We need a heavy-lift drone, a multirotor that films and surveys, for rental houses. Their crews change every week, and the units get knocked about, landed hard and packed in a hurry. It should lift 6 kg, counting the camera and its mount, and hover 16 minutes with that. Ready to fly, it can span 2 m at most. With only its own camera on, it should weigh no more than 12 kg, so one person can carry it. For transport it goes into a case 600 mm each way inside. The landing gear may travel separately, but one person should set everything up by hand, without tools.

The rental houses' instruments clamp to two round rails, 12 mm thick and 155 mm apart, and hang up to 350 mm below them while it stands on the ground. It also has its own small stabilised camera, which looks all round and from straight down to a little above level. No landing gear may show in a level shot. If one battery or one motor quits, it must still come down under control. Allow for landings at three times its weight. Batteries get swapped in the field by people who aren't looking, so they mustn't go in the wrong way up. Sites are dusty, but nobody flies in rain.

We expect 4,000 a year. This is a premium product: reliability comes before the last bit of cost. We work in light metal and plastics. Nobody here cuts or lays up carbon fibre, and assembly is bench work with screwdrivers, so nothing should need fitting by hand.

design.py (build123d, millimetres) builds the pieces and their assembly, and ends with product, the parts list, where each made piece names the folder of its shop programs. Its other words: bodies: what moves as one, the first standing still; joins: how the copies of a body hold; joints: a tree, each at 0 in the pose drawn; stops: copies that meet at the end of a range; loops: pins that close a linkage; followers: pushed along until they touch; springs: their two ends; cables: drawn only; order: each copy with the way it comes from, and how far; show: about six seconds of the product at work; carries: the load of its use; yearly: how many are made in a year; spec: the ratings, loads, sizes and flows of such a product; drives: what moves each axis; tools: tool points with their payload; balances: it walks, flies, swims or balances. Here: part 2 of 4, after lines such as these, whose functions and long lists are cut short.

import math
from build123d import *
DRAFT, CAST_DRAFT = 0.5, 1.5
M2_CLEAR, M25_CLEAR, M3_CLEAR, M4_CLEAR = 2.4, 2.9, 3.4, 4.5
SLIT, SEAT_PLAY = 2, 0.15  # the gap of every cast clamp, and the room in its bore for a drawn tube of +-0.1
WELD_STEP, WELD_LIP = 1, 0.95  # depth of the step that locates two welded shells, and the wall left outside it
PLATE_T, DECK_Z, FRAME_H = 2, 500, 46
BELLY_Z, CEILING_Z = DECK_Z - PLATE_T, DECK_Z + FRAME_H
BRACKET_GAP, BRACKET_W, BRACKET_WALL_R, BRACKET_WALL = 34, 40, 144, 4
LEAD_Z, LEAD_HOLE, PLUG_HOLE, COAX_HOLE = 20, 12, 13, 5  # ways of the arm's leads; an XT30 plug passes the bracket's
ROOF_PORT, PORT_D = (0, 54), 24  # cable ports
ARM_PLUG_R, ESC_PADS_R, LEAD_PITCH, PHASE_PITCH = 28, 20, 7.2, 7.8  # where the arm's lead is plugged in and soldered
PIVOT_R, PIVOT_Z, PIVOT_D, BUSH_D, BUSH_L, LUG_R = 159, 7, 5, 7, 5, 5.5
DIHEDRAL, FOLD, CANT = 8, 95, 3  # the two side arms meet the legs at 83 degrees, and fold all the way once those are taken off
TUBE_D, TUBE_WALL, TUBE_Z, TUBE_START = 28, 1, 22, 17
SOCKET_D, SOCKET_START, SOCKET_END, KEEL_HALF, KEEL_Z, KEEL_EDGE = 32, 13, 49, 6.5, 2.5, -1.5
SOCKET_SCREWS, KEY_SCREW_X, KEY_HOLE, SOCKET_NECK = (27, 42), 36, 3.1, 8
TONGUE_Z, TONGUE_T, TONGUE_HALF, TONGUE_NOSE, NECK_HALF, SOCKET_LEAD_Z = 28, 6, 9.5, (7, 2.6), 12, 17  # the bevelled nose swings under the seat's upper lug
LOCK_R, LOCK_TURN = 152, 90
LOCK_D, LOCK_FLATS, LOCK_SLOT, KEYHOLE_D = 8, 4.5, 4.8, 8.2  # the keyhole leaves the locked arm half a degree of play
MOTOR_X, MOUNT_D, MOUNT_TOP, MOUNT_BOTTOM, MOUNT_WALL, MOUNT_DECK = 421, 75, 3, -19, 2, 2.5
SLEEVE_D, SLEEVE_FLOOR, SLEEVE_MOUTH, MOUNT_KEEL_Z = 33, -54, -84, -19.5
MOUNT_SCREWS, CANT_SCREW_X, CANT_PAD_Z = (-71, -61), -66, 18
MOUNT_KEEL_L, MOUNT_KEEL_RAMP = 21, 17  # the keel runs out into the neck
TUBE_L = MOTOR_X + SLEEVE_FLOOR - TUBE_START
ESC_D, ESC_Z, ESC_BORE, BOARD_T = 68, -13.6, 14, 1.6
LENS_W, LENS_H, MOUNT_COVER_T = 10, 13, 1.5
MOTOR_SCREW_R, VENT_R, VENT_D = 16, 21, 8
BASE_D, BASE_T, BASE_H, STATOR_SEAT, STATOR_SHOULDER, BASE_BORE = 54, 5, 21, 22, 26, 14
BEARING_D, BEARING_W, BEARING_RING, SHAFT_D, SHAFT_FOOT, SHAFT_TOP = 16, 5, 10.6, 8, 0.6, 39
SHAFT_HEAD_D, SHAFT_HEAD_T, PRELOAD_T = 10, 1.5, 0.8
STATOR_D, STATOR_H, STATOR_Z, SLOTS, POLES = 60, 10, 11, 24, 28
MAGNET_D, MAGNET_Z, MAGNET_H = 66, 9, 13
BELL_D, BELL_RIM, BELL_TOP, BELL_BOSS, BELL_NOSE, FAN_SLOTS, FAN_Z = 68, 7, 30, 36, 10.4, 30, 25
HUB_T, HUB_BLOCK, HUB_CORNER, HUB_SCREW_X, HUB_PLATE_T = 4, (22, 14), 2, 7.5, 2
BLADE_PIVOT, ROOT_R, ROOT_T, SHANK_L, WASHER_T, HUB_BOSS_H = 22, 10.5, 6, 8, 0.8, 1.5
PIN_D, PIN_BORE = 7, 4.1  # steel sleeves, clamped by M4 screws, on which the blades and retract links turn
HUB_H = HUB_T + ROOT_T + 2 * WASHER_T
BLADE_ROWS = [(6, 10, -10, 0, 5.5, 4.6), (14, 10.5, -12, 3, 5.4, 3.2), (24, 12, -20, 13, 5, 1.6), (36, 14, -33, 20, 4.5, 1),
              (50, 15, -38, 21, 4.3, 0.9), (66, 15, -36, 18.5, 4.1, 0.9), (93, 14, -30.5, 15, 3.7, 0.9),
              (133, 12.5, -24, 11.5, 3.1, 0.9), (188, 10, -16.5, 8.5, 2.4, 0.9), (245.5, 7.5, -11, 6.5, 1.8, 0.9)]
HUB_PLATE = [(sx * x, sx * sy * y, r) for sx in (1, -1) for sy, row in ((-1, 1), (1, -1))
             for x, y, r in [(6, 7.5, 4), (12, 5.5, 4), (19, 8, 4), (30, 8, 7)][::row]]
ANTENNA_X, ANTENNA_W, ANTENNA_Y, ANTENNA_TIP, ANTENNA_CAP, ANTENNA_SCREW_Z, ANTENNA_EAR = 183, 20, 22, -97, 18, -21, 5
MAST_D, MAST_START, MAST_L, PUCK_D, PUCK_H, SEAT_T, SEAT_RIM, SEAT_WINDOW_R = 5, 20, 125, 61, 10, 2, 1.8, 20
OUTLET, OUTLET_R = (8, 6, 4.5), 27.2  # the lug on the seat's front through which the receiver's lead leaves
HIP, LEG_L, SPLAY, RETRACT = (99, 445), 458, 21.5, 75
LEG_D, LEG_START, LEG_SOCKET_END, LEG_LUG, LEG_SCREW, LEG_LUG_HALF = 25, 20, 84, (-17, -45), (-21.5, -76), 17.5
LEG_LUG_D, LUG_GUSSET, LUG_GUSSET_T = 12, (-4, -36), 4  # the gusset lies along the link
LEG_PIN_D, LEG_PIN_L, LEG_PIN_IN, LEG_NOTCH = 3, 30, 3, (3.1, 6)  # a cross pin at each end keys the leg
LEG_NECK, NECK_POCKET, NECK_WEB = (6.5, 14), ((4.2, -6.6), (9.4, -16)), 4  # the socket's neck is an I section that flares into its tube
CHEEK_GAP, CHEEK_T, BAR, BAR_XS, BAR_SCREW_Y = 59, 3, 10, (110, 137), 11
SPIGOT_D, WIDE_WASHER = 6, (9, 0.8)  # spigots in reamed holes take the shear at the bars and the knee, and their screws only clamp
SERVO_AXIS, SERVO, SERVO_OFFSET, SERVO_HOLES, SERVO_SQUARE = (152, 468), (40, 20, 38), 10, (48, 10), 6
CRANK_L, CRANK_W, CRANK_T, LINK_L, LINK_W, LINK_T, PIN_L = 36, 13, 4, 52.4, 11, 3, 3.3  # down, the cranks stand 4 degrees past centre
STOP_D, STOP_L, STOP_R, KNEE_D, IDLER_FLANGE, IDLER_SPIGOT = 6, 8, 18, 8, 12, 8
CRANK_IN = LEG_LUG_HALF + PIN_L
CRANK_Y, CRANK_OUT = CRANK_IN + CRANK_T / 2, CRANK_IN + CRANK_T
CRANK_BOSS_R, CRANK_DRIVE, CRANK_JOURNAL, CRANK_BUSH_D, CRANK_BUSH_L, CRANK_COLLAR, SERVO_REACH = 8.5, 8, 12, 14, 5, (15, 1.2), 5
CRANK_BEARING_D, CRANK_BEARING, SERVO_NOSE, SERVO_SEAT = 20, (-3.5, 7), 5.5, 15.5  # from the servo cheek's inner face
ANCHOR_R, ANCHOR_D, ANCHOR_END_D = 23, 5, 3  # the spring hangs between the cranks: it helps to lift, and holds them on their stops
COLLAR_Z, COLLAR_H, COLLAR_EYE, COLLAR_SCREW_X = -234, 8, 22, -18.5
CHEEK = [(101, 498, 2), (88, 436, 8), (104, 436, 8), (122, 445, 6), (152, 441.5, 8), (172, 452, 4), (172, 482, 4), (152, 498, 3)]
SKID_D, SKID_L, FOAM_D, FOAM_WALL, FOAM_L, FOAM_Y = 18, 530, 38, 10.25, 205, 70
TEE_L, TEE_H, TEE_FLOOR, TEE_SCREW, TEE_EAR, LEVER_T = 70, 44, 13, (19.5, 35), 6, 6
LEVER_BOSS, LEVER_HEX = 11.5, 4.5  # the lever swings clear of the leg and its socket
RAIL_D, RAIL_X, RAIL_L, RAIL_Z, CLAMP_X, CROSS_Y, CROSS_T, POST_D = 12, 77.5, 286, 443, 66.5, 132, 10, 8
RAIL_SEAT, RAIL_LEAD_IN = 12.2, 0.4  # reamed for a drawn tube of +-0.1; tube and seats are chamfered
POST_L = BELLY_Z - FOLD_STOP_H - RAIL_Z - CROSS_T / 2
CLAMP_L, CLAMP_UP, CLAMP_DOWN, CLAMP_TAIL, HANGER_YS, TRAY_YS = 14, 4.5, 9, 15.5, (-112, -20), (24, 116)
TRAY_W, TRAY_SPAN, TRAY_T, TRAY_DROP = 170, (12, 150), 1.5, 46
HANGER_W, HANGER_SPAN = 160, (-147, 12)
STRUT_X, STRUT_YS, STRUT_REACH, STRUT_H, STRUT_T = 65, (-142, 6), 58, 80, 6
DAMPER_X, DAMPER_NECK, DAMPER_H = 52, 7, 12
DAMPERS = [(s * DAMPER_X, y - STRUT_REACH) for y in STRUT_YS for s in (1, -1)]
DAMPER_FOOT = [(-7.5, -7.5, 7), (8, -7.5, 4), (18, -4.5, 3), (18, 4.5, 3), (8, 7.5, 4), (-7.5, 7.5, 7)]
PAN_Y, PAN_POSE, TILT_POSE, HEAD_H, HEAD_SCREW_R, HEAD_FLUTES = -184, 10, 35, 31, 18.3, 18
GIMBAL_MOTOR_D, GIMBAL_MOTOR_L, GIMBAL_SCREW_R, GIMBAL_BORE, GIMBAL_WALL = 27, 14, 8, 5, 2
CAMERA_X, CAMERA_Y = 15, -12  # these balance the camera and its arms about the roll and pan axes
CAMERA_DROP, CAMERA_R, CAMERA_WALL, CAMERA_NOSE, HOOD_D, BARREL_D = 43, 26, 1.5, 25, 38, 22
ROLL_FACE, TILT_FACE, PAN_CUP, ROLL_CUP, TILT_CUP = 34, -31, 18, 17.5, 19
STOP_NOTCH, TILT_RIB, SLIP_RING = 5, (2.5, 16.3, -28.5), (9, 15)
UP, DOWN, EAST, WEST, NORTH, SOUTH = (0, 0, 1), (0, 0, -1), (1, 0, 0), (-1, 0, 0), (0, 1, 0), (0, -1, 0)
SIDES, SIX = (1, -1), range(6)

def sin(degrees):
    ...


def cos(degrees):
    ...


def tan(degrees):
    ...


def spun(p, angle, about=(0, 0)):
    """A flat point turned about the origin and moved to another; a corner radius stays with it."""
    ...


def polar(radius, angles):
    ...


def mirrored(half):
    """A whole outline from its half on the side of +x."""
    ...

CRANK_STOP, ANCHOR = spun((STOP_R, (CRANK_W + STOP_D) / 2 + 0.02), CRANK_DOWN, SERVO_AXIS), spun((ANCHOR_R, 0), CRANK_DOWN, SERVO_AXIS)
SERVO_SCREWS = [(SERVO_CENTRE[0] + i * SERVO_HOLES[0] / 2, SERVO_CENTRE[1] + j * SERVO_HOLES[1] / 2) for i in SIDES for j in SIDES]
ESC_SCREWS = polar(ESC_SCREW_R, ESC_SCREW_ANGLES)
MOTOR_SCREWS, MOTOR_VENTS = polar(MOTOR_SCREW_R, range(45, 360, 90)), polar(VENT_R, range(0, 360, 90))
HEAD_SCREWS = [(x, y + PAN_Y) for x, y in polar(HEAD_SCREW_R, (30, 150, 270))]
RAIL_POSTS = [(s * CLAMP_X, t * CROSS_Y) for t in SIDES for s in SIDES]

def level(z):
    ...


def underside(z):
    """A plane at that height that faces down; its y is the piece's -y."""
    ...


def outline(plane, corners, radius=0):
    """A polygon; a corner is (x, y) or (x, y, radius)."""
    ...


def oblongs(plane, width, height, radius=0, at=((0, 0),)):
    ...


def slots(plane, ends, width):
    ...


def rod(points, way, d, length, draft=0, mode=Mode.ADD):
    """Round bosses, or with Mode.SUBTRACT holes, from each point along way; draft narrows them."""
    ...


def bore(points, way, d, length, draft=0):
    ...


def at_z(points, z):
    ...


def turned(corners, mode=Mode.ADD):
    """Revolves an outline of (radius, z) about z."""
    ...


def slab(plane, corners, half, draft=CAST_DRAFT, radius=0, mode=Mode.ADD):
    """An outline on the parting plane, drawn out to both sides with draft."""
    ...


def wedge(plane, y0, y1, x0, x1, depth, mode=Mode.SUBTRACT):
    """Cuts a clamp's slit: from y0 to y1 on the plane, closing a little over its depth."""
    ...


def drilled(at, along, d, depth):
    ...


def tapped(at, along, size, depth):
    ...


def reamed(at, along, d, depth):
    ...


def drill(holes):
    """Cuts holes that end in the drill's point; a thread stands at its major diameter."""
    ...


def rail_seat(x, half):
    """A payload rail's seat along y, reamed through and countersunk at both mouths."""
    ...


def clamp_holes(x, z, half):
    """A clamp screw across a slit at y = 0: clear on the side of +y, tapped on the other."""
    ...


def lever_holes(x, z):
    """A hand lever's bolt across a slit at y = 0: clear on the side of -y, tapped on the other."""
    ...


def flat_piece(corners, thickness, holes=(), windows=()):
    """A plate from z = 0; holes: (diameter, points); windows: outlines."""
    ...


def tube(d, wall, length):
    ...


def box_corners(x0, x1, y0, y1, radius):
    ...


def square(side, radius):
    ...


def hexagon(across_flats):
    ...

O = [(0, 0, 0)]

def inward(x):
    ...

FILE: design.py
def make_receiver_seat():
    with BuildPart() as seat:
        turned([(0, 0), (2.52, 0), (2.6, -9), (4.2, -9), (4.5, 0, 1), (PUCK_D / 2 - 1.5, 0), (PUCK_D / 2, SEAT_T - 0.6), (PUCK_D / 2, SEAT_T + SEAT_RIM),
                (PUCK_D / 2 - 1.8, SEAT_T + SEAT_RIM), (PUCK_D / 2 - 1.8, SEAT_T), (0, SEAT_T)])
        bore(at_z(polar(SEAT_WINDOW_R, range(45, 360, 90)), 0), UP, 12, SEAT_T)
        extrude(oblongs(level(SEAT_T), *OUTLET[:2], 1, [(0, -OUTLET_R)]), OUTLET[2], taper=1)
        bore([(0, -OUTLET_R, 0)], UP, 3.4, SEAT_T + OUTLET[2], 1)
    return seat.part


# ---------------------------------------------------------------- arms; x runs along the tube from the pivot
def on_arm(dr, dz):
    """A place given level and upright from the pivot, in the raised arm's own directions."""
    return spun((dr, dz), -DIHEDRAL)


def flat_xz(p, y=0):
    return (p[0], y, p[1])


KEYHOLE = on_arm(LOCK_R - PIVOT_R, TONGUE_Z + TONGUE_T)
KEYHOLE_SLOT = ((KEYHOLE[0] - 12, 0), (KEYHOLE[0] - 0.5, 0))
LUG_HALF = BRACKET_GAP / 2 - 1.3
SOCKET_HOLES = [reamed((0, LUG_HALF, 0), SOUTH, BUSH_D, 2 * LUG_HALF + 2),
                reamed(flat_xz(KEYHOLE), flat_xz(on_arm(0, -1)), KEYHOLE_D, TONGUE_T + 2),
                tapped((KEY_SCREW_X, 0, TUBE_Z + CANT_PAD_Z), DOWN, 3, 5.5), *[hole for x in SOCKET_SCREWS for hole in clamp_holes(x, KEEL_Z, KEEL_HALF)]]


def tube_seat(mouth, way, d, depth, cast):
    """A clamp's bore: cored with stock and draft, then bored for the tube to slide in."""
    if cast:
        bore([mouth], way, d - 0.5, depth, DRAFT)
    else:
        bore([mouth], way, d + SEAT_PLAY, depth)
        bore([mouth], way, d + SEAT_PLAY + 1, 0.6, 45)


def make_arm_socket(cast=False):
    tip, top, root = BRACKET_WALL_R - PIVOT_R, TONGUE_Z + TONGUE_T, 4
    with BuildPart() as socket:
        slab(Plane.XZ, [(0, -LUG_R), (10, -LUG_R, 1), (16, 0), (16, 32), on_arm(10, top), on_arm(tip + TONGUE_NOSE[0], top), (*on_arm(tip, top - TONGUE_NOSE[1]), 0.5),
                        (*on_arm(tip, TONGUE_Z), 0.5), (*on_arm(7, TONGUE_Z), 1.5), (11, SOCKET_NECK - 1, 2), (6, SOCKET_NECK - LUG_R, 2), (0, SOCKET_NECK - LUG_R)], NECK_HALF, 1)
        for s in SIDES:  # the tongue is narrower than the neck
            extrude(outline(Plane.XZ.offset(s * TONGUE_HALF), [on_arm(r, z) for r, z, _ in box_corners(tip - 1, root, TONGUE_Z - 1, top + 1, 0)]), s * NECK_HALF, mode=Mode.SUBTRACT)
        for way in (NORTH, SOUTH):
            rod(O, way, 2 * LUG_R - 0.1, LUG_HALF, 1)
        rod([(SOCKET_START, 0, TUBE_Z)], EAST, SOCKET_D, SOCKET_END - SOCKET_START)
        rod([(SOCKET_START, 0, TUBE_Z)], WEST, SOCKET_D, 1.5, 83)
        slab(Plane.XZ, [(15, 9), (15, KEEL_EDGE), (SOCKET_END - 1, KEEL_EDGE, 3), (SOCKET_END - 1, 9)], KEEL_HALF)
        slab(Plane.XZ, box_corners(KEY_SCREW_X - 6, KEY_SCREW_X + 6, TUBE_Z + TUBE_D / 2 - 1, TUBE_Z + CANT_PAD_Z, 0), 4, 0.7)
        tube_seat((SOCKET_END, 0, TUBE_Z), WEST, TUBE_D, SOCKET_END - TUBE_START, cast)
        bore([(TUBE_START, 0, SOCKET_LEAD_Z)], WEST, LEAD_HOLE, 8, 2)
        wedge(inward(SOCKET_END), -10, 4, -SLIT / 2 - 0.2, SLIT / 2 + 0.2, SOCKET_END - TUBE_START)
        if cast:
            for way in (NORTH, SOUTH):
                bore([Vector(way) * LUG_HALF], -Vector(way), BUSH_D - 0.7, LUG_HALF, 1)
        else:
            drill(SOCKET_HOLES)
            extrude(slots(level(TONGUE_Z - 1), [KEYHOLE_SLOT], LOCK_SLOT), 12, mode=Mode.SUBTRACT)
    return socket.part


COAX_X = ANTENNA_X - 26


def tube_holes(hand, antenna=False):
    """One hole keys the motor mount and one the socket; the angle between them is the rotor's cant."""
    root = Vector(0, sin(CANT * hand), cos(CANT * hand))
    holes = [drilled((MOTOR_X + CANT_SCREW_X - TUBE_START, 0, TUBE_D / 2), DOWN, KEY_HOLE, 3),
             drilled(tuple(Vector(KEY_SCREW_X - TUBE_START, 0, 0) + root * TUBE_D / 2), tuple(-root), KEY_HOLE, 3)]
    return holes + [drilled((COAX_X - TUBE_START, 0, -TUBE_D / 2), UP, COAX_HOLE, 3)] * antenna  # the antenna's lead


def make_arm_tube(hand=1, antenna=False):
    with BuildPart() as arm:
        rod(O, EAST, TUBE_D, TUBE_L)
        bore(O, EAST, TUBE_D - 2 * TUBE_WALL, TUBE_L)
        drill(tube_holes(hand, antenna))
    return arm.part


def make_clockwise_arm_tube():
    return make_arm_tube(-1)


def make_antenna_arm_tube():
    return make_arm_tube(1, antenna=True)


def make_clockwise_antenna_arm_tube():
    return make_arm_tube(-1, antenna=True)


def neck_section(x, half, above, below, mid=0):
    with BuildSketch(Plane.YZ.offset(x)) as section:
        with BuildLine():
            for high, way in ((above, 1), (below, -1)):
                Spline([(half * cos(a), mid + way * high * sin(a)) for a in range(0, 181, 30)], tangents=[(0, way), (0, -way)])
        make_face()
    return section.sketch


ESC_TOP = ESC_Z + BOARD_T
MOUNT_HOLES = [tapped((CANT_SCREW_X, 0, CANT_PAD_Z), DOWN, 3, 5.5), *[tapped(p, UP, 2.5, 6.5) for p in at_z(ESC_SCREWS, ESC_TOP)],
               *[hole for x in MOUNT_SCREWS for hole in clamp_holes(x, MOUNT_KEEL_Z, KEEL_HALF)]]


def mount_passage():
    """The lead's way from the tube into the mount."""
    with BuildPart() as passage:
        loft([neck_section(SLEEVE_FLOOR, 12.5, 12.5, 12.5), neck_section(-32, 7.5, 4.2, 4.6, -4.6)])
    return passage.part


def make_motor_mount(cast=False):
    r, roof, lean, keel = MOUNT_D / 2, MOUNT_TOP - MOUNT_DECK, -MOUNT_BOTTOM * tan(1), sum(MOUNT_SCREWS) / 2
    with BuildPart() as mount:
        turned([(0, MOUNT_BOTTOM), (r - lean, MOUNT_BOTTOM, 0.8), (r, 0), (r - 0.1, MOUNT_TOP, 2.5), (0, MOUNT_TOP)])
        rod([(SLEEVE_MOUTH, 0, 0)], EAST, SLEEVE_D, SLEEVE_FLOOR - SLEEVE_MOUTH + 2)
        loft([neck_section(SLEEVE_FLOOR + 2, 16, 16, 16), neck_section(-33, 12.5, 2.8, 14.5)])
        loft([oblongs(level(-12.5), MOUNT_KEEL_L + MOUNT_KEEL_RAMP + 1, 2 * KEEL_HALF + 0.2, 2, [(keel + MOUNT_KEEL_RAMP / 2, 0)]),
              oblongs(level(-24), MOUNT_KEEL_L, 2 * KEEL_HALF - 0.2, 2, [(keel, 0)])], ruled=True)
        rod([(CANT_SCREW_X, 0, 15)], UP, 8, CANT_PAD_Z - 15, 5)
        turned([(0, MOUNT_BOTTOM), (r - MOUNT_WALL, MOUNT_BOTTOM), (r - MOUNT_WALL - lean, roof, 1), (0, roof)], Mode.SUBTRACT)
        extrude(slots(underside(roof), [((x, -y), (x * 1.09, -y * 1.09)) for x, y in ESC_SCREWS], 6.6), roof - ESC_TOP, taper=CAST_DRAFT)
        add(mount_passage(), mode=Mode.SUBTRACT)
        tube_seat((SLEEVE_MOUTH + 0.5, 0, 0), EAST, TUBE_D, SLEEVE_FLOOR - SLEEVE_MOUTH - 0.5, cast)
        scallop = [(SLEEVE_MOUTH - 1, -25), (SLEEVE_MOUTH + 8.5, -25), (SLEEVE_MOUTH + 6, -9), (SLEEVE_MOUTH + 0.5, -2),
                   (SLEEVE_MOUTH + 0.5, 2), (SLEEVE_MOUTH + 6, 9), (SLEEVE_MOUTH + 8, 20), (SLEEVE_MOUTH - 1, 20)]
        extrude(outline(Plane.XZ, scallop), SLEEVE_D, both=True, mode=Mode.SUBTRACT)
        for end, depth in ((SLEEVE_FLOOR - 3.2, 13), (SLEEVE_FLOOR + MOUNT_KEEL_RAMP, 8.4)):
            wedge(level(-25), -SLIT / 2 - 0.1, SLIT / 2 + 0.1, SLEEVE_MOUTH, end, depth)
        wedge(level(MOUNT_BOTTOM), -LENS_W / 2, LENS_W / 2, r - 4, r + 2, LENS_H)
        for d, points in ((15, [(0, 0)]), (VENT_D, MOTOR_VENTS), (M3_CLEAR, MOTOR_SCREWS)):
            bore(at_z(points, roof), UP, d, MOUNT_DECK)
        if not cast:
            drill(MOUNT_HOLES)
    return mount.part


def make_mount_cover():  # cooling air enters here
    with BuildPart() as cover:
        rod(O, UP, MOUNT_D - 2 * MOUNT_WALL - 0.4, MOUNT_COVER_T)
        rod(at_z(ESC_SCREWS, MOUNT_COVER_T), UP, 5.6, ESC_Z - MOUNT_BOTTOM - MOUNT_COVER_T, 1)
        bore(at_z(ESC_SCREWS, 0), UP, M25_CLEAR, 6)
        extrude(slots(Plane.XY, [(spun((12, 0), a), spun((23, 0), a)) for a in range(0, 360, 20)], 2.2), MOUNT_COVER_T, mode=Mode.SUBTRACT)
    return cover.part


def make_arm_lens():
    r = MOUNT_D / 2
    with BuildPart() as lens:
        turned([(r - MOUNT_WALL, 0), (r - 0.35, 0), (r - 0.1, LENS_H), (r - MOUNT_WALL - 0.2, LENS_H)])
        extrude(oblongs(Plane.XY, 10, LENS_W - 0.3, at=[(r, 0)]), LENS_H, mode=Mode.INTERSECT)
    return lens.part


ESC_SUPPLY_PADS = [(-ESC_PADS_R, s * LEAD_PITCH / 2) for s in (-1, 1)]
ESC_PHASE_PADS = [(PHASE_PITCH * i, -ESC_PADS_R) for i in (-1, 0, 1)]


def make_speed_controller():
    with BuildPart() as board:
        rod(O, UP, ESC_D, BOARD_T)
        bore(O, UP, ESC_BORE, BOARD_T)
        for d, points in ((2.7, ESC_SCREWS), (3, ESC_SUPPLY_PADS), (2.5, ESC_PHASE_PADS)):
            bore(at_z(points, 0), UP, d, BOARD_T)
    return board.part


BASE_OUTSIDE = [(BASE_D / 2 - 0.5, 0), (BASE_D / 2, 0.5), (BASE_D / 2, BASE_T - 0.5), (BASE_D / 2 - 0.5, BASE_T), (STATOR_SHOULDER / 2, BASE_T),
                (STATOR_SHOULDER / 2, STATOR_Z), (STATOR_SEAT / 2 - 0.02, STATOR_Z), (STATOR_SEAT / 2 - 0.02, BASE_H - 0.5), (STATOR_SEAT / 2 - 0.5, BASE_H)]
BEARING_SEAT, JOURNAL = BEARING_D - 0.01, SHAFT_D + 0.006  # M7 and k5
BASE_SEAT = [(BEARING_D / 2 + 0.4, 0), (BEARING_SEAT / 2, 0.4), (BEARING_SEAT / 2, BEARING_W), (BASE_BORE / 2, BEARING_W)]
FLOATING_SEAT = [(BEARING_D / 2 + 0.4, 0), (BEARING_D / 2 + 0.01, 0.4), (BEARING_D / 2 + 0.01, BEARING_W + PRELOAD_T),
                 (BASE_BORE / 2, BEARING_W + PRELOAD_T)]  # G7: the upper outer ring floats on a wave spring, and the lower bearing takes the thrust
BASE_HOLES = [*[tapped(p, UP, 3, BASE_T + 1) | {"depth": BASE_T + 2} for p in at_z(MOTOR_SCREWS, 0)], *[drilled(p, UP, VENT_D, BASE_T + 0.5) for p in at_z(MOTOR_VENTS, 0)]]


def make_motor_base():
    with BuildPart() as base:
        turned(BASE_OUTSIDE + [(r, BASE_H - z) for r, z in FLOATING_SEAT] + BASE_SEAT[::-1])
        drill(BASE_HOLES)
    return base.part


SHAFT_HEAD_Z, BELL_FIT = BELL_BOSS - SHAFT_HEAD_T - 0.2, SHAFT_D + 0.016  # the shaft's screw clamps bell and inner rings against this head
SHAFT = [(SHAFT_D / 2 - 0.4, SHAFT_FOOT), (JOURNAL / 2, SHAFT_FOOT + 0.4), (JOURNAL / 2, BASE_H + 0.5), (BELL_FIT / 2, BASE_H + 1), (BELL_FIT / 2, SHAFT_HEAD_Z),
         (SHAFT_HEAD_D / 2, SHAFT_HEAD_Z), (SHAFT_HEAD_D / 2, SHAFT_HEAD_Z + SHAFT_HEAD_T), (SHAFT_D / 2, SHAFT_HEAD_Z + SHAFT_HEAD_T),
         (SHAFT_D / 2, SHAFT_TOP - 0.5), (SHAFT_D / 2 - 0.4, SHAFT_TOP)]
SHAFT_HOLE = tapped((0, 0, SHAFT_FOOT), UP, 5, 10)
RING_SPACER_D, RING_SPACER_BORE, RING_SPACER_L = 10, SHAFT_D + 0.1, BASE_H - 2 * BEARING_W


def make_bearing_spacer():  # the shaft's screw clamps both inner rings through it
    return tube(RING_SPACER_D, (RING_SPACER_D - RING_SPACER_BORE) / 2, RING_SPACER_L)


def make_motor_shaft():
    with BuildPart() as shaft:
        turned([(0, SHAFT_FOOT), *SHAFT, (0, SHAFT_TOP)])
        drill([SHAFT_HOLE])
    return shaft.part


BELL_HOLES = [tapped((s * HUB_SCREW_X, 0, BELL_BOSS), DOWN, 3, 9.5) for s in SIDES]
MAGNET_SEAT, BELL_SEAT_TOP = MAGNET_D + 0.04, MAGNET_Z + MAGNET_H
BELL_ROOM = [(24.5, BELL_TOP - 2), (26, FAN_Z), (BELL_D / 2 - 1.9, FAN_Z), (BELL_D / 2 - 1.5, BELL_RIM)]


def make_motor_bell(cast=False):
    r, stock = BELL_D / 2, 0.5 * cast
    with BuildPart() as bell:
        turned([(0, BASE_H - stock), (BELL_NOSE / 2, BASE_H - stock), (5.7, BELL_TOP - 2), *BELL_ROOM,
                (r + 0.3, BELL_RIM), (r - 0.1, BELL_TOP, 1.2), (0, BELL_TOP)])
        extrude(slots(level(BELL_TOP), [((-HUB_SCREW_X, 0), (HUB_SCREW_X, 0))], 7), BELL_BOSS - BELL_TOP, taper=CAST_DRAFT)
        rod([(0, 0, BELL_TOP)], UP, 14, BELL_BOSS - BELL_TOP, CAST_DRAFT)
        bore([(0, 0, BELL_BOSS)], DOWN, SHAFT_HEAD_D + 0.5, BELL_BOSS - SHAFT_HEAD_Z, 3)
        fan = [(spun((28, 0), 360 * i / FAN_SLOTS), spun((r + 2, 0), 360 * i / FAN_SLOTS)) for i in range(FAN_SLOTS)]
        extrude(slots(underside(BELL_TOP), fan, 2.8), BELL_TOP - FAN_Z + 0.5, taper=2, mode=Mode.SUBTRACT)
        if cast:
            bore([(0, 0, BASE_H - stock)], UP, SHAFT_D - 0.8, 16, 1)
        else:
            turned(box_corners(STATOR_D / 2, MAGNET_SEAT / 2, BELL_RIM, BELL_SEAT_TOP, 0), Mode.SUBTRACT)
            bore([(0, 0, BASE_H)], UP, SHAFT_D, BELL_BOSS)
            drill(BELL_HOLES)
    return bell.part

HUB_HOLES = [*[tapped((s * BLADE_PIVOT, 0, -HUB_BOSS_H), UP, 4, HUB_T + HUB_BOSS_H + 1.5) for s in SIDES], drilled((0, 0, 0), UP, SHAFT_D + 0.1, HUB_H + 1)]


def make_propeller_hub(cast=False):
    with BuildPart() as hub:
        extrude(slots(underside(HUB_T), [((-BLADE_PIVOT, 0), (BLADE_PIVOT, 0))], 2 * ROOT_R), HUB_T, taper=3)
        rod([(s * BLADE_PIVOT, 0, 0) for s in SIDES], DOWN, 10, HUB_BOSS_H, 10)
        extrude(oblongs(level(HUB_T), *HUB_BLOCK, HUB_CORNER), HUB_H - HUB_T, taper=1)
        bore([(s * HUB_SCREW_X, 0, HUB_H) for s in SIDES], DOWN, M3_CLEAR + 0.2, HUB_H, 1)
        if cast:
            bore([(0, 0, HUB_H)], DOWN, SHAFT_D - 0.6, HUB_H, 1)
        else:
            drill(HUB_HOLES)
    return hub.part


HUB_PLATE_HOLES = [(M4_CLEAR, [(s * BLADE_PIVOT, 0) for s in SIDES]), (M3_CLEAR, [(s * HUB_SCREW_X, 0) for s in SIDES]), (5.4, [(0, 0)])]


def make_hub_plate():
    return flat_piece(HUB_PLATE, HUB_PLATE_T, HUB_PLATE_HOLES)


def blade_section(hand, x, lead, trail, angle, thick, edge):
    """An airfoil with a slightly rounded belly and blunt edges, thickest a third behind the leading edge."""
    def spot(along, high):
        y = lead + (trail - lead) * along
        return (hand * y, y * tan(angle) + high)
    crown = thick - edge
    belly = crown * (0.12 + 0.38 * (BLADE_ROWS[0][0] / x) ** 2)
    with BuildSketch(Plane.YZ.offset(x)) as section:
        with BuildLine():
            Spline([spot(a, edge / 2 + (crown - belly) * h) for a, h in ((0, 0), (0.08, 0.55), (0.33, 1), (0.68, 0.68), (1, 0))])
            Line(spot(1, edge / 2), spot(1, -edge / 2))
            Spline([spot(a, -edge / 2 - belly * h) for a, h in ((1, 0), (0.68, 0.68), (0.33, 1), (0.08, 0.55), (0, 0))])
            Line(spot(0, -edge / 2), spot(0, edge / 2))
        make_face()
    return section.sketch


def blade_row(x):
    """The blade's sizes at x, on smooth curves through its rows that never overshoot them."""
    rates = [[(v - u) / (b[0] - a[0]) for u, v in zip(a, b)] for a, b in zip(BLADE_ROWS, BLADE_ROWS[1:])]
    slopes = [rates[0], *([2 * p * q / (p + q) if p * q > 0 else 0 for p, q in zip(a, b)] for a, b in zip(rates, rates[1:])), rates[-1]]
    k = max(i for i, row in enumerate(BLADE_ROWS[:-1]) if row[0] <= x + 1e-6)
    h = BLADE_ROWS[k + 1][0] - BLADE_ROWS[k][0]
    t = (x - BLADE_ROWS[k][0]) / h
    return [(1 + 2 * t) * (1 - t) ** 2 * a + t * (1 - t) ** 2 * h * p + t * t * (3 - 2 * t) * b + t * t * (t - 1) * h * q
            for a, b, p, q in zip(BLADE_ROWS[k], BLADE_ROWS[k + 1], slopes[k], slopes[k + 1])]


BLADE_STATIONS = [BLADE_ROWS[0][0] + (BLADE_ROWS[-1][0] - BLADE_ROWS[0][0]) * i / 20 for i in range(21)]


def blade(hand):
    with BuildPart() as piece:
        loft([blade_section(hand, *blade_row(x)) for x in BLADE_STATIONS])
        with BuildSketch():
            Circle(ROOT_R)
            Rectangle(SHANK_L, 2 * ROOT_R, align=(Align.MIN, Align.CENTER))
        extrude(amount=ROOT_T / 2, both=True)
        bore([(0, 0, -ROOT_T / 2)], UP, PIN_D + 0.2, ROOT_T)
    return piece.part


def make_anticlockwise_blade():
    return blade(1)


def make_clockwise_blade():
    return blade(-1)


def make_antenna_clamp():
    ring = mirrored([(ANTENNA_EAR, -26, 1.5), (ANTENNA_EAR, -16.5, 1), (16.5, -9, 6), (16.5, 9, 4), (8, 17.5, 3)])
    with BuildPart() as clamp:
        slab(Plane.YZ, ring, ANTENNA_W / 2, DRAFT)
        for way in (EAST, WEST):
            bore(O, way, TUBE_D - 0.04, ANTENNA_W / 2, -0.8)
        extrude(oblongs(Plane.YZ, SLIT, 16, at=[(0, -20)]), ANTENNA_W, both=True, taper=-DRAFT, mode=Mode.SUBTRACT)
        bore([(0, -ANTENNA_EAR, ANTENNA_SCREW_Z)], NORTH, M3_CLEAR, 2 * ANTENNA_EAR)
    return clamp.part


# ---------------------------------------------------------------- landing gear
def rounded_bar(length, width):
    return box_corners(-width / 2, length + width / 2, -width / 2, width / 2, width / 2 - 0.1)


BAR_Z = BELLY_Z - BAR / 2
CHEEK_HOLES = [*[reamed((*p, 0), UP, d, CHEEK_T + 2) for p, d in ((HIP, PIVOT_D), (SERVO_AXIS, IDLER_SPIGOT), *[((x, BAR_Z), SPIGOT_D) for x in BAR_XS])],
               drilled((*CRANK_STOP, 0), UP, 3.1, CHEEK_T + 1)]
CHEEK_WINDOW = [(108, 455, 4), (134, 455, 4), (134, 480, 4), (113, 480, 4)]
CHEEK_RIBS = [(SERVO_AXIS, (143, 489)), (SERVO_AXIS, (115, 476)), (SERVO_AXIS, SERVO_SCREWS[3]), (SERVO_SCREWS[3], (105, 451))]


def make_retract_cheek():  # drawn flat, with y for the height
    with BuildPart() as cheek:
        add(flat_piece(CHEEK, CHEEK_T, windows=[CHEEK_WINDOW]))
        drill(CHEEK_HOLES)
    return cheek.part


def on_servo_cheek(side, p):
    """A place of the landing gear on a rear cheek, which is drawn flat from the crank's axis with -y for the height."""
    return (side * (p[0] - SERVO_AXIS[0]), SERVO_AXIS[1] - p[1], *p[2:])


def servo_cheek_holes(side):
    def outside(p, z=CHEEK_T):
        return (*on_servo_cheek(side, p), z)

    return [reamed(outside(HIP), DOWN, PIVOT_D, CHEEK_T + 2), reamed(outside(SERVO_AXIS, CRANK_BEARING[1]), DOWN, CRANK_BUSH_D, CRANK_BEARING[1] - CRANK_BEARING[0] + 2),
            drilled(outside(CRANK_STOP), DOWN, 3.1, CHEEK_T + 1), *[reamed(outside((x, BAR_Z)), DOWN, SPIGOT_D, CHEEK_T + 2) for x in BAR_XS],
            *[tapped(outside(p, SERVO_SEAT), DOWN, 2.5, 7) for p in SERVO_SCREWS]]


def servo_cheek(side, cast=False):
    """The rear cheek, from its inner face. Its ribbed boss journals the crank, so the servo takes torque only."""
    def flat(points):
        return [on_servo_cheek(side, p) for p in points]

    inner, outer = CRANK_BEARING
    with BuildPart() as cheek:
        extrude(outline(Plane.XY, flat(CHEEK)[::-side]), CHEEK_T, taper=3)
        for ends in CHEEK_RIBS:
            extrude(slots(level(CHEEK_T), [flat(ends)], 2.8), outer - CHEEK_T - 0.5, taper=3)
        rod([(0, 0, CHEEK_T)], UP, CRANK_BEARING_D, outer - CHEEK_T, 2)
        rod(O, DOWN, CRANK_BEARING_D, -inner, 2)
        rod(at_z(flat(SERVO_SCREWS), CHEEK_T), UP, 6.2, SERVO_SEAT - CHEEK_T, CAST_DRAFT)
        if cast:
            bore([(0, 0, outer)], DOWN, CRANK_BUSH_D - 0.6, outer, 2)
            bore([(0, 0, inner)], UP, CRANK_BUSH_D - 0.8, -inner, 2)
        else:
            drill(servo_cheek_holes(side))
    return cheek.part


def make_port_servo_cheek(cast=False):
    return servo_cheek(1, cast)


def make_starboard_servo_cheek(cast=False):
    return servo_cheek(-1, cast)


def spigot(d, shoulder, plate):
    """The (radius, z) of a spigot from its shoulder on: a close fit in a reamed hole, and a little short of the plate, so that its screw clamps."""
    r, end = d / 2 - 0.015, shoulder + plate - 0.2
    return [(r, shoulder), (r, end - 0.3), (r - 0.3, end)]


BAR_SPIGOT = spigot(SPIGOT_D, CHEEK_GAP / 2, CHEEK_T)
BAR_END = BAR_SPIGOT[-1][1]
BAR_END_HOLES = [tapped((0, 0, s * BAR_END), (0, 0, -s), 3, 8.5) for s in SIDES]
BAR_HOLES = [drilled((0, BAR / 2, s * BAR_SCREW_Y), SOUTH, M3_CLEAR, BAR + 1) for s in SIDES]


def make_retract_bar():  # along z
    with BuildPart() as bar:
        Box(BAR, BAR, CHEEK_GAP)
        for s in SIDES:
            turned([(r, s * z) for r, z in [(0, CHEEK_GAP / 2), *BAR_SPIGOT, (0, BAR_END)]])
        drill(BAR_END_HOLES + BAR_HOLES)
    return bar.part


CRANK_SQUARE = square(CRANK_DRIVE, 1.5)
CRANK_HALF = [(-CRANK_BOSS_R, CRANK_BOSS_R, CRANK_BOSS_R - 0.1), (7, CRANK_BOSS_R, 8), (15, CRANK_W / 2, 8), (CRANK_L + CRANK_W / 2, CRANK_W / 2, CRANK_W / 2 - 0.1)]
CRANK = [(x, -y, r) for x, y, r in CRANK_HALF] + CRANK_HALF[::-1]
CRANK_HOLES = [reamed((CRANK_L, 0, 0), UP, SPIGOT_D, CRANK_T + 2), drilled((ANCHOR_R, 0, 0), UP, ANCHOR_END_D, CRANK_T + 1)]
IDLER_HOLES = [*CRANK_HOLES, reamed((0, 0, 0), UP, PIN_D, CRANK_T + 2)]
LINK_HOLES = [reamed((x, 0, 0), UP, PIN_D, LINK_T + 2) for x in (0, LINK_L)]


def make_retract_crank():
    with BuildPart() as crank:
        add(flat_piece(CRANK, CRANK_T, windows=[CRANK_SQUARE]))
        drill(CRANK_HOLES)
    return crank.part


def make_idler_crank():  # the front link's crank; the knee pin ties it to the driven one
    with BuildPart() as crank:
        add(flat_piece(CRANK, CRANK_T))
        drill(IDLER_HOLES)
    return crank.part


JOURNAL_R, IDLER_REACH = PIN_D / 2 - 0.03, CHEEK_GAP / 2 - CRANK_IN
IDLER_JOURNAL = [(JOURNAL_R - 0.4, -IDLER_REACH), (JOURNAL_R, 0.4 - IDLER_REACH), (JOURNAL_R, CRANK_T + 0.3 - IDLER_REACH), (IDLER_FLANGE / 2, CRANK_T + 0.3 - IDLER_REACH)]
IDLER_FOOT = [(IDLER_FLANGE / 2, 0), *spigot(IDLER_SPIGOT, 0, CHEEK_T)]
IDLER_PIN_HOLE = tapped((0, 0, IDLER_FOOT[-1][1]), DOWN, 4, 8.5) | {"depth": IDLER_FOOT[-1][1] + IDLER_REACH + 1}


def make_idler_pin():  # from the front cheek's inner face, in line with the crank shaft
    with BuildPart() as pin:
        turned([(0, -IDLER_REACH), *IDLER_JOURNAL, *IDLER_FOOT, (0, IDLER_FOOT[-1][1])])
        drill([IDLER_PIN_HOLE])
    return pin.part


KNEE_HALF = [(KNEE_D / 2, LEG_LUG_HALF), (JOURNAL_R, LEG_LUG_HALF), (JOURNAL_R, CRANK_IN), *spigot(SPIGOT_D, CRANK_IN, CRANK_T)]
KNEE_END = KNEE_HALF[-1][1]
KNEE_HOLES = [tapped((0, 0, s * KNEE_END), (0, 0, -s), 3, 8.5) for s in SIDES]


def make_knee_pin():  # a link turns on each journal, and a crank is clamped on each spigot
    half = [*KNEE_HALF, (0, KNEE_END)]
    with BuildPart() as pin:
        turned(half + [(r, -z) for r, z in reversed(half)])
        drill(KNEE_HOLES)
    return pin.part


CRANK_SHAFT_L = CHEEK_GAP / 2 + CRANK_BEARING[1] + 1.1 + CRANK_COLLAR[1] - CRANK_IN
CRANK_SHAFT = [(CRANK_JOURNAL / 2 - 0.4, 0.2), (CRANK_JOURNAL / 2 - 0.02, 0.6), (CRANK_JOURNAL / 2 - 0.02, CRANK_SHAFT_L - CRANK_COLLAR[1]),
               (CRANK_COLLAR[0] / 2, CRANK_SHAFT_L - CRANK_COLLAR[1]), (CRANK_COLLAR[0] / 2, CRANK_SHAFT_L)]
CRANK_SHAFT_SQUARE, SERVO_SOCKET = square(CRANK_DRIVE - 0.04, 1.6), square(SERVO_SQUARE + 0.15, 1.3)  # the servo's square floats in its socket
CRANK_SHAFT_HOLE = tapped((0, 0, CRANK_SHAFT[0][1]), UP, 4, 8)


def make_crank_shaft():  # from the crank's inner face
    with BuildPart() as shaft:
        turned([(0, CRANK_T), (CRANK_SHAFT[1][0], CRANK_T), *CRANK_SHAFT[2:], (0, CRANK_SHAFT_L)])
        extrude(outline(underside(CRANK_T), CRANK_SHAFT_SQUARE), CRANK_T - CRANK_SHAFT[0][1])
        extrude(outline(underside(CRANK_SHAFT_L), SERVO_SOCKET), SERVO_REACH + 0.5, mode=Mode.SUBTRACT)
        drill([CRANK_SHAFT_HOLE])
    return shaft.part


def make_retract_link():
    with BuildPart() as link:
        add(flat_piece(rounded_bar(LINK_L, LINK_W), LINK_T))
        drill(LINK_HOLES)
    return link.part


ANCHOR_HALF = [(ANCHOR_END_D / 2 - 0.35, CRANK_OUT - 0.2), (ANCHOR_END_D / 2 - 0.05, CRANK_OUT - 0.5), (ANCHOR_END_D / 2 - 0.05, CRANK_IN - 0.1), (ANCHOR_D / 2, CRANK_IN - 0.1)]
ANCHOR_GROOVE = (3.6, 2)


def make_spring_anchor():
    half = [(0, ANCHOR_HALF[0][1]), *ANCHOR_HALF, (ANCHOR_D / 2, ANCHOR_GROOVE[1] / 2), (ANCHOR_GROOVE[0] / 2, ANCHOR_GROOVE[1] / 2)]
    with BuildPart() as anchor:
        turned(half + [(r, -z) for r, z in reversed(half)])
    return anchor.part


HIP_HALF, LEG_SLIT = CHEEK_GAP / 2 - 1.3, (-SLIT / 2 - 0.2, SLIT / 2 + 0.2, -30, -10, 26)
LEG_SOCKET_HOLES = [reamed((0, HIP_HALF, 0), SOUTH, BUSH_D, 2 * HIP_HALF + 2), *lever_holes(*LEG_SCREW),
                    drilled((0, LEG_PIN_L / 2, -LEG_START - LEG_PIN_IN), SOUTH, LEG_PIN_D, LEG_PIN_L + 1), *[tapped(flat_xz(LEG_LUG, s * LEG_LUG_HALF), (0, -s, 0), 4, 8) for s in SIDES]]


def make_leg_socket(cast=False):
    end = -LEG_SOCKET_END
    with BuildPart() as socket:
        with BuildSketch(level(-LEG_START)):
            Circle(15)
        with BuildSketch():
            Ellipse(*LEG_NECK)
        loft()
        turned([(0, -LEG_START), (15, -LEG_START), (15, end + 12), (17, end + 10), (17, end, 1), (0, end)])
        for s in SIDES:
            floor = Plane.XZ.offset(s * NECK_WEB / 2)
            pocket = extrude(outline(floor, mirrored(list(NECK_POCKET))[::-1], 2), LEG_D / 2 + 2, dir=(0, -s, 0), taper=-2, mode=Mode.PRIVATE)
            add(pocket.fillet(1, pocket.faces().sort_by_distance((0, 0, NECK_POCKET[1][1] / 2))[0].edges()), mode=Mode.SUBTRACT)
        slab(Plane.XZ, [(-13.5, end + 18), (-27, end + 14, 3), (-27, end + 1, 3), (-13.5, end + 1)], TEE_EAR)
        for way in (NORTH, SOUTH):
            rod(O, way, 12, HIP_HALF, 1)
            rod([flat_xz(LEG_LUG)], way, LEG_LUG_D, LEG_LUG_HALF, 1)
        gusset = extrude(slots(Plane.XZ, [(LEG_LUG, LUG_GUSSET)], LUG_GUSSET_T + 0.6), LEG_LUG_HALF - 0.6, taper=1, mode=Mode.PRIVATE)
        add([gusset, gusset.mirror(Plane.XZ)])
        for s in SIDES:
            bore([flat_xz(LEG_LUG, s * LEG_LUG_HALF)], (0, -s, 0), 3, LEG_LUG_HALF, DRAFT)
        tube_seat((0, 0, end), UP, LEG_D, LEG_SOCKET_END - LEG_START, cast)
        wedge(level(end), *LEG_SLIT)
        if cast:
            for way in (NORTH, SOUTH):
                bore([Vector(way) * HIP_HALF], -Vector(way), BUSH_D - 0.6, HIP_HALF, 1)
        else:
            drill(LEG_SOCKET_HOLES)
    return socket.part


LEG_TUBE_L = LEG_L - LEG_START - TEE_FLOOR


def make_leg_tube():
    with BuildPart() as leg:
        add(tube(LEG_D, TUBE_WALL, LEG_TUBE_L))
        with Locations((0, 0, 0), (0, 0, LEG_TUBE_L)):
            Box(LEG_NOTCH[0], LEG_D + 2, 2 * LEG_NOTCH[1], mode=Mode.SUBTRACT)
    return leg.part


def make_spring_collar():
    with BuildPart() as collar:
        for way in (UP, DOWN):
            rod(O, way, LEG_D + 4.4, COLLAR_H / 2, 1)
        slab(Plane.XY, box_corners(-22.5, -13, -4.5, 4.5, 1.5), COLLAR_H / 2, 1)
        extrude(oblongs(Plane.XY, COLLAR_EYE - 12, 9, 2, [((COLLAR_EYE + 14.6) / 2, 0)]), 1.3, both=True)
        extrude(oblongs(Plane.XY, 4, 3.4, 1, [(COLLAR_EYE - 3.3, 0)]), 2, both=True, mode=Mode.SUBTRACT)
        bore([(0, 0, -COLLAR_H / 2)], UP, LEG_D, COLLAR_H)
        extrude(oblongs(Plane.XY, 14, SLIT - 0.4, at=[(-18, 0)]), COLLAR_H, both=True, taper=-DRAFT, mode=Mode.SUBTRACT)
        bore([(COLLAR_SCREW_X, -5, 0)], NORTH, M3_CLEAR, 10)
    return collar.part


TEE_HOLES = [*lever_holes(*TEE_SCREW),
             reamed((0, TEE_L / 2, 0), SOUTH, SKID_D + 0.1, TEE_L + 4), drilled((0, LEG_PIN_L / 2, TEE_FLOOR + LEG_PIN_IN), SOUTH, LEG_PIN_D, LEG_PIN_L + 1)]


def make_skid_tee(cast=False):
    with BuildPart() as tee:
        turned([(0, 3), (9, 3), (14.6, TEE_FLOOR - 1), (14.6, TEE_H - 9), (15.2, TEE_H - 8), (15.2, TEE_H, 0.8), (0, TEE_H)])
        rod([(0, -TEE_L / 2, 0)], NORTH, SKID_D + 4.4, TEE_L)
        rod([(0, y, 0) for y in (-TEE_L / 2, TEE_L / 2 - 6)], NORTH, SKID_D + 6.4, 6)
        extrude(oblongs(Plane.YZ.offset(12), 2 * TEE_EAR + 0.2, 13, 2, [(0, TEE_SCREW[1])]), 13, taper=1)
        tube_seat((0, 0, TEE_H), DOWN, LEG_D, TEE_H - TEE_FLOOR, cast)
        wedge(Plane((26, 0, 0), x_dir=SOUTH, z_dir=WEST), TEE_FLOOR + 10, TEE_H + 2, -SLIT / 2 - 0.1, SLIT / 2 + 0.1, 16)
        if cast:
            for s in SIDES:
                bore([(0, s * TEE_L / 2, 0)], (0, -s, 0), SKID_D - 0.4, TEE_L / 2, DRAFT)
        else:
            drill(TEE_HOLES)
    return tee.part


def make_leg_lever():  # one at the hip and one at the skid
    with BuildPart() as lever:
        rod([(0, 0, LEVER_BOSS)], UP, 11.4, LEVER_T, 1)
        rod([(0, 0, LEVER_BOSS)], DOWN, 11.4, LEVER_BOSS, 5)
        extrude(outline(level(LEVER_BOSS), [(3, -2.4), (20, -2, 1.5), (20, 2, 1.5), (3, 2.4)]), LEVER_T - 0.5, taper=1)
        extrude(outline(underside(LEVER_BOSS + LEVER_T), hexagon(7.2)), LEVER_HEX, taper=DRAFT, mode=Mode.SUBTRACT)
        bore(O, UP, 4.5, LEVER_BOSS + LEVER_T, DRAFT)
    return lever.part


def make_skid_tube():
    return tube(SKID_D, TUBE_WALL, SKID_L)


def make_skid_sleeve():
    return tube(FOAM_D, FOAM_WALL, FOAM_L)


def plug(d, head):
    """A rubber plug in the end of a tube, with its head above z = 0."""
    r = d / 2 - TUBE_WALL
    with BuildPart() as piece:
        turned([(0, head), (d / 2, head, 1), (d / 2, 0), (r + 0.25, 0), (r + 0.25, -7), (r - 0.6, -8), (r - 2, -8), (r - 2.3, 0, 1), (0, 0)])
    return piece.part


def make_skid_plug():
    return plug(SKID_D, 3)


def make_rail_plug():
    return plug(RAIL_D, 2)


# ---------------------------------------------------------------- payload rails, tray and camera hanger
RAIL_END = [(RAIL_D / 2 - RAIL_LEAD_IN, 0), (RAIL_D / 2, RAIL_LEAD_IN)]


def make_payload_rail():
    end = [(RAIL_D / 2 - TUBE_WALL, 0), *RAIL_END]
    with BuildPart() as rail:
        turned(end + [(r, RAIL_L - z) for r, z in reversed(end)])
    return rail.part


CROSS_HOLES = [hole for s in SIDES for hole in (*rail_seat(s * RAIL_X, CROSS_T / 2), drilled((s * CLAMP_X, 0, CROSS_T / 2), DOWN, M3_CLEAR, CROSS_T + 1))]


def make_cross_bar(cast=False):
    half = CROSS_T / 2
    with BuildPart() as bar:
        slab(Plane.XZ, mirrored([(54, -3, 4), (58, -half, 4), (RAIL_X, -half), (RAIL_X, half), (58, half, 4), (54, 3, 4)]), half, 1)
        eyes = [(s * RAIL_X, 0, 0) for s in SIDES]
        for way in (NORTH, SOUTH):
            rod(eyes, way, RAIL_D + 5, half, 1)
        gap, jaw = SLIT / 2 - 0.2, CLAMP_X - 5
        slit = [(RAIL_X - 3, gap), (jaw - 2 * gap, gap, 1.5), (jaw - 2 * gap, -CROSS_T), (jaw, -CROSS_T), (jaw, -gap, 0.5), (RAIL_X - 3, -gap)]
        for s in SIDES:  # the slit comes out underneath, so the lower jaw is free to close
            extrude(outline(Plane.XZ, [(s * x, *rest) for x, *rest in slit][::s]), CROSS_T, both=True, taper=-1, mode=Mode.SUBTRACT)
        if cast:
            for way in (NORTH, SOUTH):
                bore([Vector(eye) + Vector(way) * half for eye in eyes], -Vector(way), RAIL_D - 0.6, half, 2)
        else:
            drill(CROSS_HOLES)
    return bar.part


POST_HOLES = [tapped((0, 0, 0), UP, 3, 7.5), tapped((0, 0, POST_L), DOWN, 3, 7.5)]
POST = [(POST_D / 2 - 0.4, 0), (POST_D / 2, 0.4), (POST_D / 2, POST_L - 0.4), (POST_D / 2 - 0.4, POST_L)]


def make_rail_post():
    with BuildPart() as post:
        turned([(0, 0), *POST, (0, POST_L)])
        drill(POST_HOLES)
    return post.part


CLAMP_HOLES = [*rail_seat(0, CLAMP_L / 2), drilled((CLAMP_X - RAIL_X, 0, CLAMP_UP), DOWN, M3_CLEAR, CLAMP_UP + CLAMP_DOWN + 1)]


def rail_clamp_section():
    with BuildSketch() as section:
        Circle(RAIL_D / 2 + 2.5)
        add(outline(Plane.XY, box_corners(-CLAMP_TAIL, 0, -CLAMP_DOWN, CLAMP_UP, 1)))
        add(outline(Plane.XY, box_corners(-4, 7, -CLAMP_DOWN, -2, 1)))
        Circle(RAIL_D / 2 - 0.2, mode=Mode.SUBTRACT)  # with stock for the reamer
    return section.sketch


def make_rail_clamp():
    with BuildPart() as clamp:
        extrude(Plane.XZ * rail_clamp_section(), CLAMP_L / 2, both=True)
        drill(CLAMP_HOLES)
        Box(CLAMP_TAIL, CLAMP_L, SLIT, align=(Align.MAX, Align.CENTER, Align.CENTER), mode=Mode.SUBTRACT)
    return clamp.part


TRAY = mirrored([(TRAY_W / 2, TRAY_SPAN[0], 4), (TRAY_W / 2, TRAY_SPAN[1] - 8, 4), (TRAY_W / 2 - 8, TRAY_SPAN[1], 4)])
TRAY_HOLES = [(M3_CLEAR, [(s * CLAMP_X, y) for y in TRAY_YS for s in SIDES])]
TRAY_SLOTS = [box_corners(x - 4, x + 4, y0, y1, 3.5) for x in (-50, -28, 28, 50) for y0, y1 in ((26, 76), (86, 136))]


def make_equipment_tray():
    return flat_piece(TRAY, TRAY_T, TRAY_HOLES, TRAY_SLOTS)


HANGER, HANGER_PORT = box_corners(-HANGER_W / 2, HANGER_W / 2, *HANGER_SPAN, 6), (-30, -92)
HANGER_HOLES = [(M3_CLEAR, [(s * x, y) for x, ys in ((CLAMP_X, HANGER_YS), (STRUT_X, STRUT_YS)) for y in ys for s in SIDES]), (PORT_D, [HANGER_PORT]),
                (8, RAIL_POSTS[2:])]  # a driver's way to the front cross bar's screws


def make_hanger_plate():
    return flat_piece(HANGER, PLATE_T, HANGER_HOLES)


STRUT_HOLES = [tapped((0, 0, 0), DOWN, 3, 7), tapped((0, -STRUT_REACH, -STRUT_H), UP, 3, 7)]


def make_hanger_strut(cast=False):
    y, z = -STRUT_REACH, -STRUT_H
    with BuildPart() as strut:
        extrude(outline(Plane.YZ, [(-4, 0), (-4, -9, 4), (y - 4, z + 13, 4), (y - 4, z), (y + 4, z), (y + 4, z + 9, 4), (4, -13, 4), (4, 0)]), STRUT_T / 2, both=True)
        if not cast:
            drill(STRUT_HOLES)
    return strut.part


FOOT_HOLES = [(DAMPER_NECK, [(0, 0)]), (M3_CLEAR, [(STRUT_X - DAMPER_X, 0)])]


def make_damper_foot():
    return flat_piece(DAMPER_FOOT, PLATE_T, FOOT_HOLES)


DAMPER_PLATE_HOLES = [(M2_CLEAR, HEAD_SCREWS), (DAMPER_NECK, DAMPERS), (10, [(0, PAN_Y)])]


def damper_plate_outline():
    front, rear, tip = DAMPERS[0][1], DAMPERS[2][1], DAMPER_X + 8
    return mirrored([(16, PAN_Y - 26, 10), (tip, front - 8, 7), (tip, front + 8, 7), (26, front + 40, 20), (26, rear - 36, 20), (tip, rear - 6, 5),
                     (tip, rear + 8, 6), (tip - 16, rear + 8, 6), (14, rear - 16, 12)])


def make_damper_plate():
    return flat_piece(damper_plate_outline(), PLATE_T, DAMPER_PLATE_HOLES)


# ---------------------------------------------------------------- gimbal
GIMBAL_SCREWS = [(s * GIMBAL_SCREW_R, 0) for s in SIDES]
CUP_D = GIMBAL_MOTOR_D + 2
HEAD_ROOM = [(19.3, 0), (19.1, -10), (15.8, -10), (15.5, 7 - HEAD_H), (11.8, 7 - HEAD_H), (11.6, GIMBAL_WALL - HEAD_H), (0, GIMBAL_WALL - HEAD_H)]


def make_gimbal_head():
    with BuildPart() as head:
        turned([(0, -HEAD_H), (13.6, -HEAD_H), (13.8, 5 - HEAD_H), (17.4, 5 - HEAD_H, 1), (17.8, -12), (21, -12, 1), (21.3, 0), *HEAD_ROOM])
        rod(at_z(polar(20.8, range(0, 360, 360 // HEAD_FLUTES)), 0), DOWN, 2.2, 10, 1)
        bosses = [(x, y - PAN_Y) for x, y in HEAD_SCREWS]
        rod(at_z(bosses, -10), UP, 4.8, 10, DRAFT)
        bore(at_z(bosses, 0), DOWN, 1.8, 7)
        bore([(0, 0, -HEAD_H)], UP, GIMBAL_BORE + 1, GIMBAL_WALL)
        bore(at_z(GIMBAL_SCREWS, -HEAD_H), UP, M2_CLEAR, GIMBAL_WALL)
    return head.part


def motor_cup(floor, way, depth, d, pull):
    """A cup round a gimbal motor, which is screwed to its floor."""
    back = Vector(floor) - Vector(way) * GIMBAL_WALL
    rod([back], way, d, depth + GIMBAL_WALL)
    relieve(back, way, pull)


def relieve(back, way, pull):
    """Drafts a face that lies along the die's pull, and leaves a flat band for the screws on the parting line."""
    plane = Plane(back, x_dir=pull, z_dir=Vector(pull).cross(Vector(way)))
    for s in SIDES:
        extrude(outline(plane, [(s * 2.5, 0), (s * 18, 0), (s * 18, 0.4)]), 17.5, both=True, mode=Mode.SUBTRACT)


def motor_room(floor, way, depth):
    bore([Vector(floor) + Vector(way) * depth], -Vector(way), CUP_D + 0.6, depth, CAST_DRAFT)


def stop_notch(floor, way, toward, depth):
    """Cuts a cup's rim back on one side; the notch's ends stop the axis a few degrees beyond its range."""
    start = Vector(floor) + Vector(way) * depth
    extrude(outline(Plane(start, x_dir=toward, z_dir=way), box_corners(STOP_NOTCH, 20, -20, 20, 0)), 6, mode=Mode.SUBTRACT)


def motor_holes(floor, way, across):
    return [drilled(tuple(Vector(floor) + Vector(across) * r), way, d, GIMBAL_WALL + 1) for r, d in ((0, GIMBAL_BORE + 1), (GIMBAL_SCREW_R, M2_CLEAR), (-GIMBAL_SCREW_R, M2_CLEAR))]


ROLL_BACK = (0, CAMERA_Y + ROLL_FACE + GIMBAL_MOTOR_L, -CAMERA_DROP)
PAN_ARM_HOLES = motor_holes((0, 0, 0), DOWN, NORTH) + motor_holes(ROLL_BACK, NORTH, UP)


def make_pan_arm(cast=False):  # from the pan motor's face
    y, z = ROLL_BACK[1:]
    with BuildPart() as arm:
        motor_cup((0, 0, 0), UP, PAN_CUP, 34, EAST)
        motor_cup(ROLL_BACK, SOUTH, ROLL_CUP, 33, EAST)
        stop_notch(ROLL_BACK, SOUTH, WEST, GIMBAL_MOTOR_L - 1.5)
        slab(Plane.YZ, [(14, 6), (24, 4, 6), (y - 1, z + 28, 10), (y - 1, z + 14), (y - 7, z + 14), (y - 7, z + 26, 6), (20, -1.5, 4), (14, -1.5)], 8)
        motor_room((0, 0, 0), UP, PAN_CUP)
        motor_room(ROLL_BACK, SOUTH, ROLL_CUP)
        if not cast:
            drill(PAN_ARM_HOLES)
    return arm.part


TILT_BACK = (TILT_FACE - GIMBAL_MOTOR_L, 0, 0)
ROLL_ARM_HOLES = motor_holes((-CAMERA_X, ROLL_FACE, 0), SOUTH, EAST) + motor_holes(TILT_BACK, WEST, NORTH)

def make_roll_arm(cast=False):  # from the camera's centre
    x, y = TILT_BACK[0], ROLL_FACE
    with BuildPart() as arm:
        rod([(-CAMERA_X, y, 0)], SOUTH, GIMBAL_MOTOR_D, GIMBAL_WALL)
        relieve((-CAMERA_X, y - GIMBAL_WALL, 0), NORTH, UP)
        motor_cup(TILT_BACK, EAST, TILT_CUP, 33, UP)
        stop_notch(TILT_BACK, EAST, DOWN, GIMBAL_MOTOR_L + 2)
        slab(Plane.XY, [(-CAMERA_X - 11, y - 0.1), (x + 4, y - 0.1, 7), (x + 4, 14), (x + 9, 14), (x + 9, y - 4, 3), (-CAMERA_X - 11, y - 4)], 7)
        motor_room(TILT_BACK, EAST, TILT_CUP)
        if not cast:
            drill(ROLL_ARM_HOLES)
    return arm.part


def camera_body(inset):
    """The camera's egg, which looks along -y; with an inset the room inside it."""
    r, nose = CAMERA_R - inset, HOOD_D / 2 - inset * 1.2
    with BuildPart() as body:
        with BuildSketch():
            with BuildLine():
                CenterArc((0, 0), r, 0, 90)
                TangentArc((r, 0), (nose, -CAMERA_NOSE), tangent=(0, -1))
                Polyline((nose, -CAMERA_NOSE), (0, -CAMERA_NOSE), (0, r))
            make_face()
        revolve(axis=Axis.Y)
    return body.part


PAD_D = 24


def camera_seam(inset):
    """The seam's rear half, where one shell steps into the other."""
    with BuildSketch(Plane.YZ) as seam:
        Circle(CAMERA_R - inset)
        split(bisect_by=Plane.YZ)
    return seam.sketch


def camera_shell(side):
    with BuildPart() as shell:
        add(camera_body(0))
        if side < 0:  # pad for the tilt motor
            rod([(-18, 0, 0)], WEST, PAD_D + 0.6, -18 - TILT_FACE, CAST_DRAFT)
            width, reach, tip = TILT_RIB  # runs in the notch of the roll arm's cup
            extrude(outline(Plane.YZ.offset(-18), [spun(p, -120) for p in box_corners(11.5, reach, -width / 2, width / 2, 0)]), tip + 18, taper=1)
            bore([(-17, 0, 0)], WEST, PAD_D - 2.4, -17 - TILT_FACE - GIMBAL_WALL, 1)
            bore([(TILT_FACE, 0, z) for z, _ in GIMBAL_SCREWS], EAST, M2_CLEAR, GIMBAL_WALL)
            bore([(TILT_FACE, 0, 0)], EAST, GIMBAL_BORE + 1, GIMBAL_WALL)
        add(camera_body(CAMERA_WALL), mode=Mode.SUBTRACT)
        vent = [(-3, 32), (-3, 21.5), (-22, 21.5), (-22, 32)]
        extrude(outline(Plane.YZ, vent), side * 20, taper=-2, mode=Mode.SUBTRACT)
        split(bisect_by=Plane.YZ, keep=Keep.TOP if side > 0 else Keep.BOTTOM)
        if side > 0:
            extrude(camera_seam(WELD_LIP), WELD_STEP, dir=EAST, mode=Mode.SUBTRACT)
        else:
            extrude(camera_seam(WELD_LIP + 0.05) - camera_seam(CAMERA_WALL), WELD_STEP, dir=EAST)
    return shell.part


def make_camera_shell():
    return camera_shell(1)


def make_camera_motor_shell():
    return camera_shell(-1)


def make_lens_hood():
    r, neck = HOOD_D / 2, HOOD_D / 2 - CAMERA_WALL * 1.2 - 0.1
    with BuildPart() as hood:
        turned([(BARREL_D / 2 + 0.05, -1.5), (BARREL_D / 2 + 2, -1.5), (BARREL_D / 2 + 2.1, 2.5, 0.5), (neck - 1.3, 4.3, 0.5), (neck - 1.1, -1.5), (neck, -1.5), (neck, 0), (r, 0), (r, 0.8),
                (r - 1.2, 7, 0.8), (r - 3.2, 7), (BARREL_D / 2 + 0.15, 4.2)])
    return hood.part


# ---------------------------------------------------------------- bought parts
CAP_HEADS = {2: (3.8, 1.5), 2.5: (4.5, 2), 3: (5.5, 2.5), 4: (7, 3)}
BUTTON_HEADS = {2.5: (4.7, 1.4, 1.5), 3: (5.7, 1.65, 2), 4: (7.6, 2.2, 2.5), 5: (9.5, 2.75, 3)}
PAN_HEADS = {2: (4, 1.6), 2.2: (4.2, 1.83), 2.9: (5.5, 2.41)}
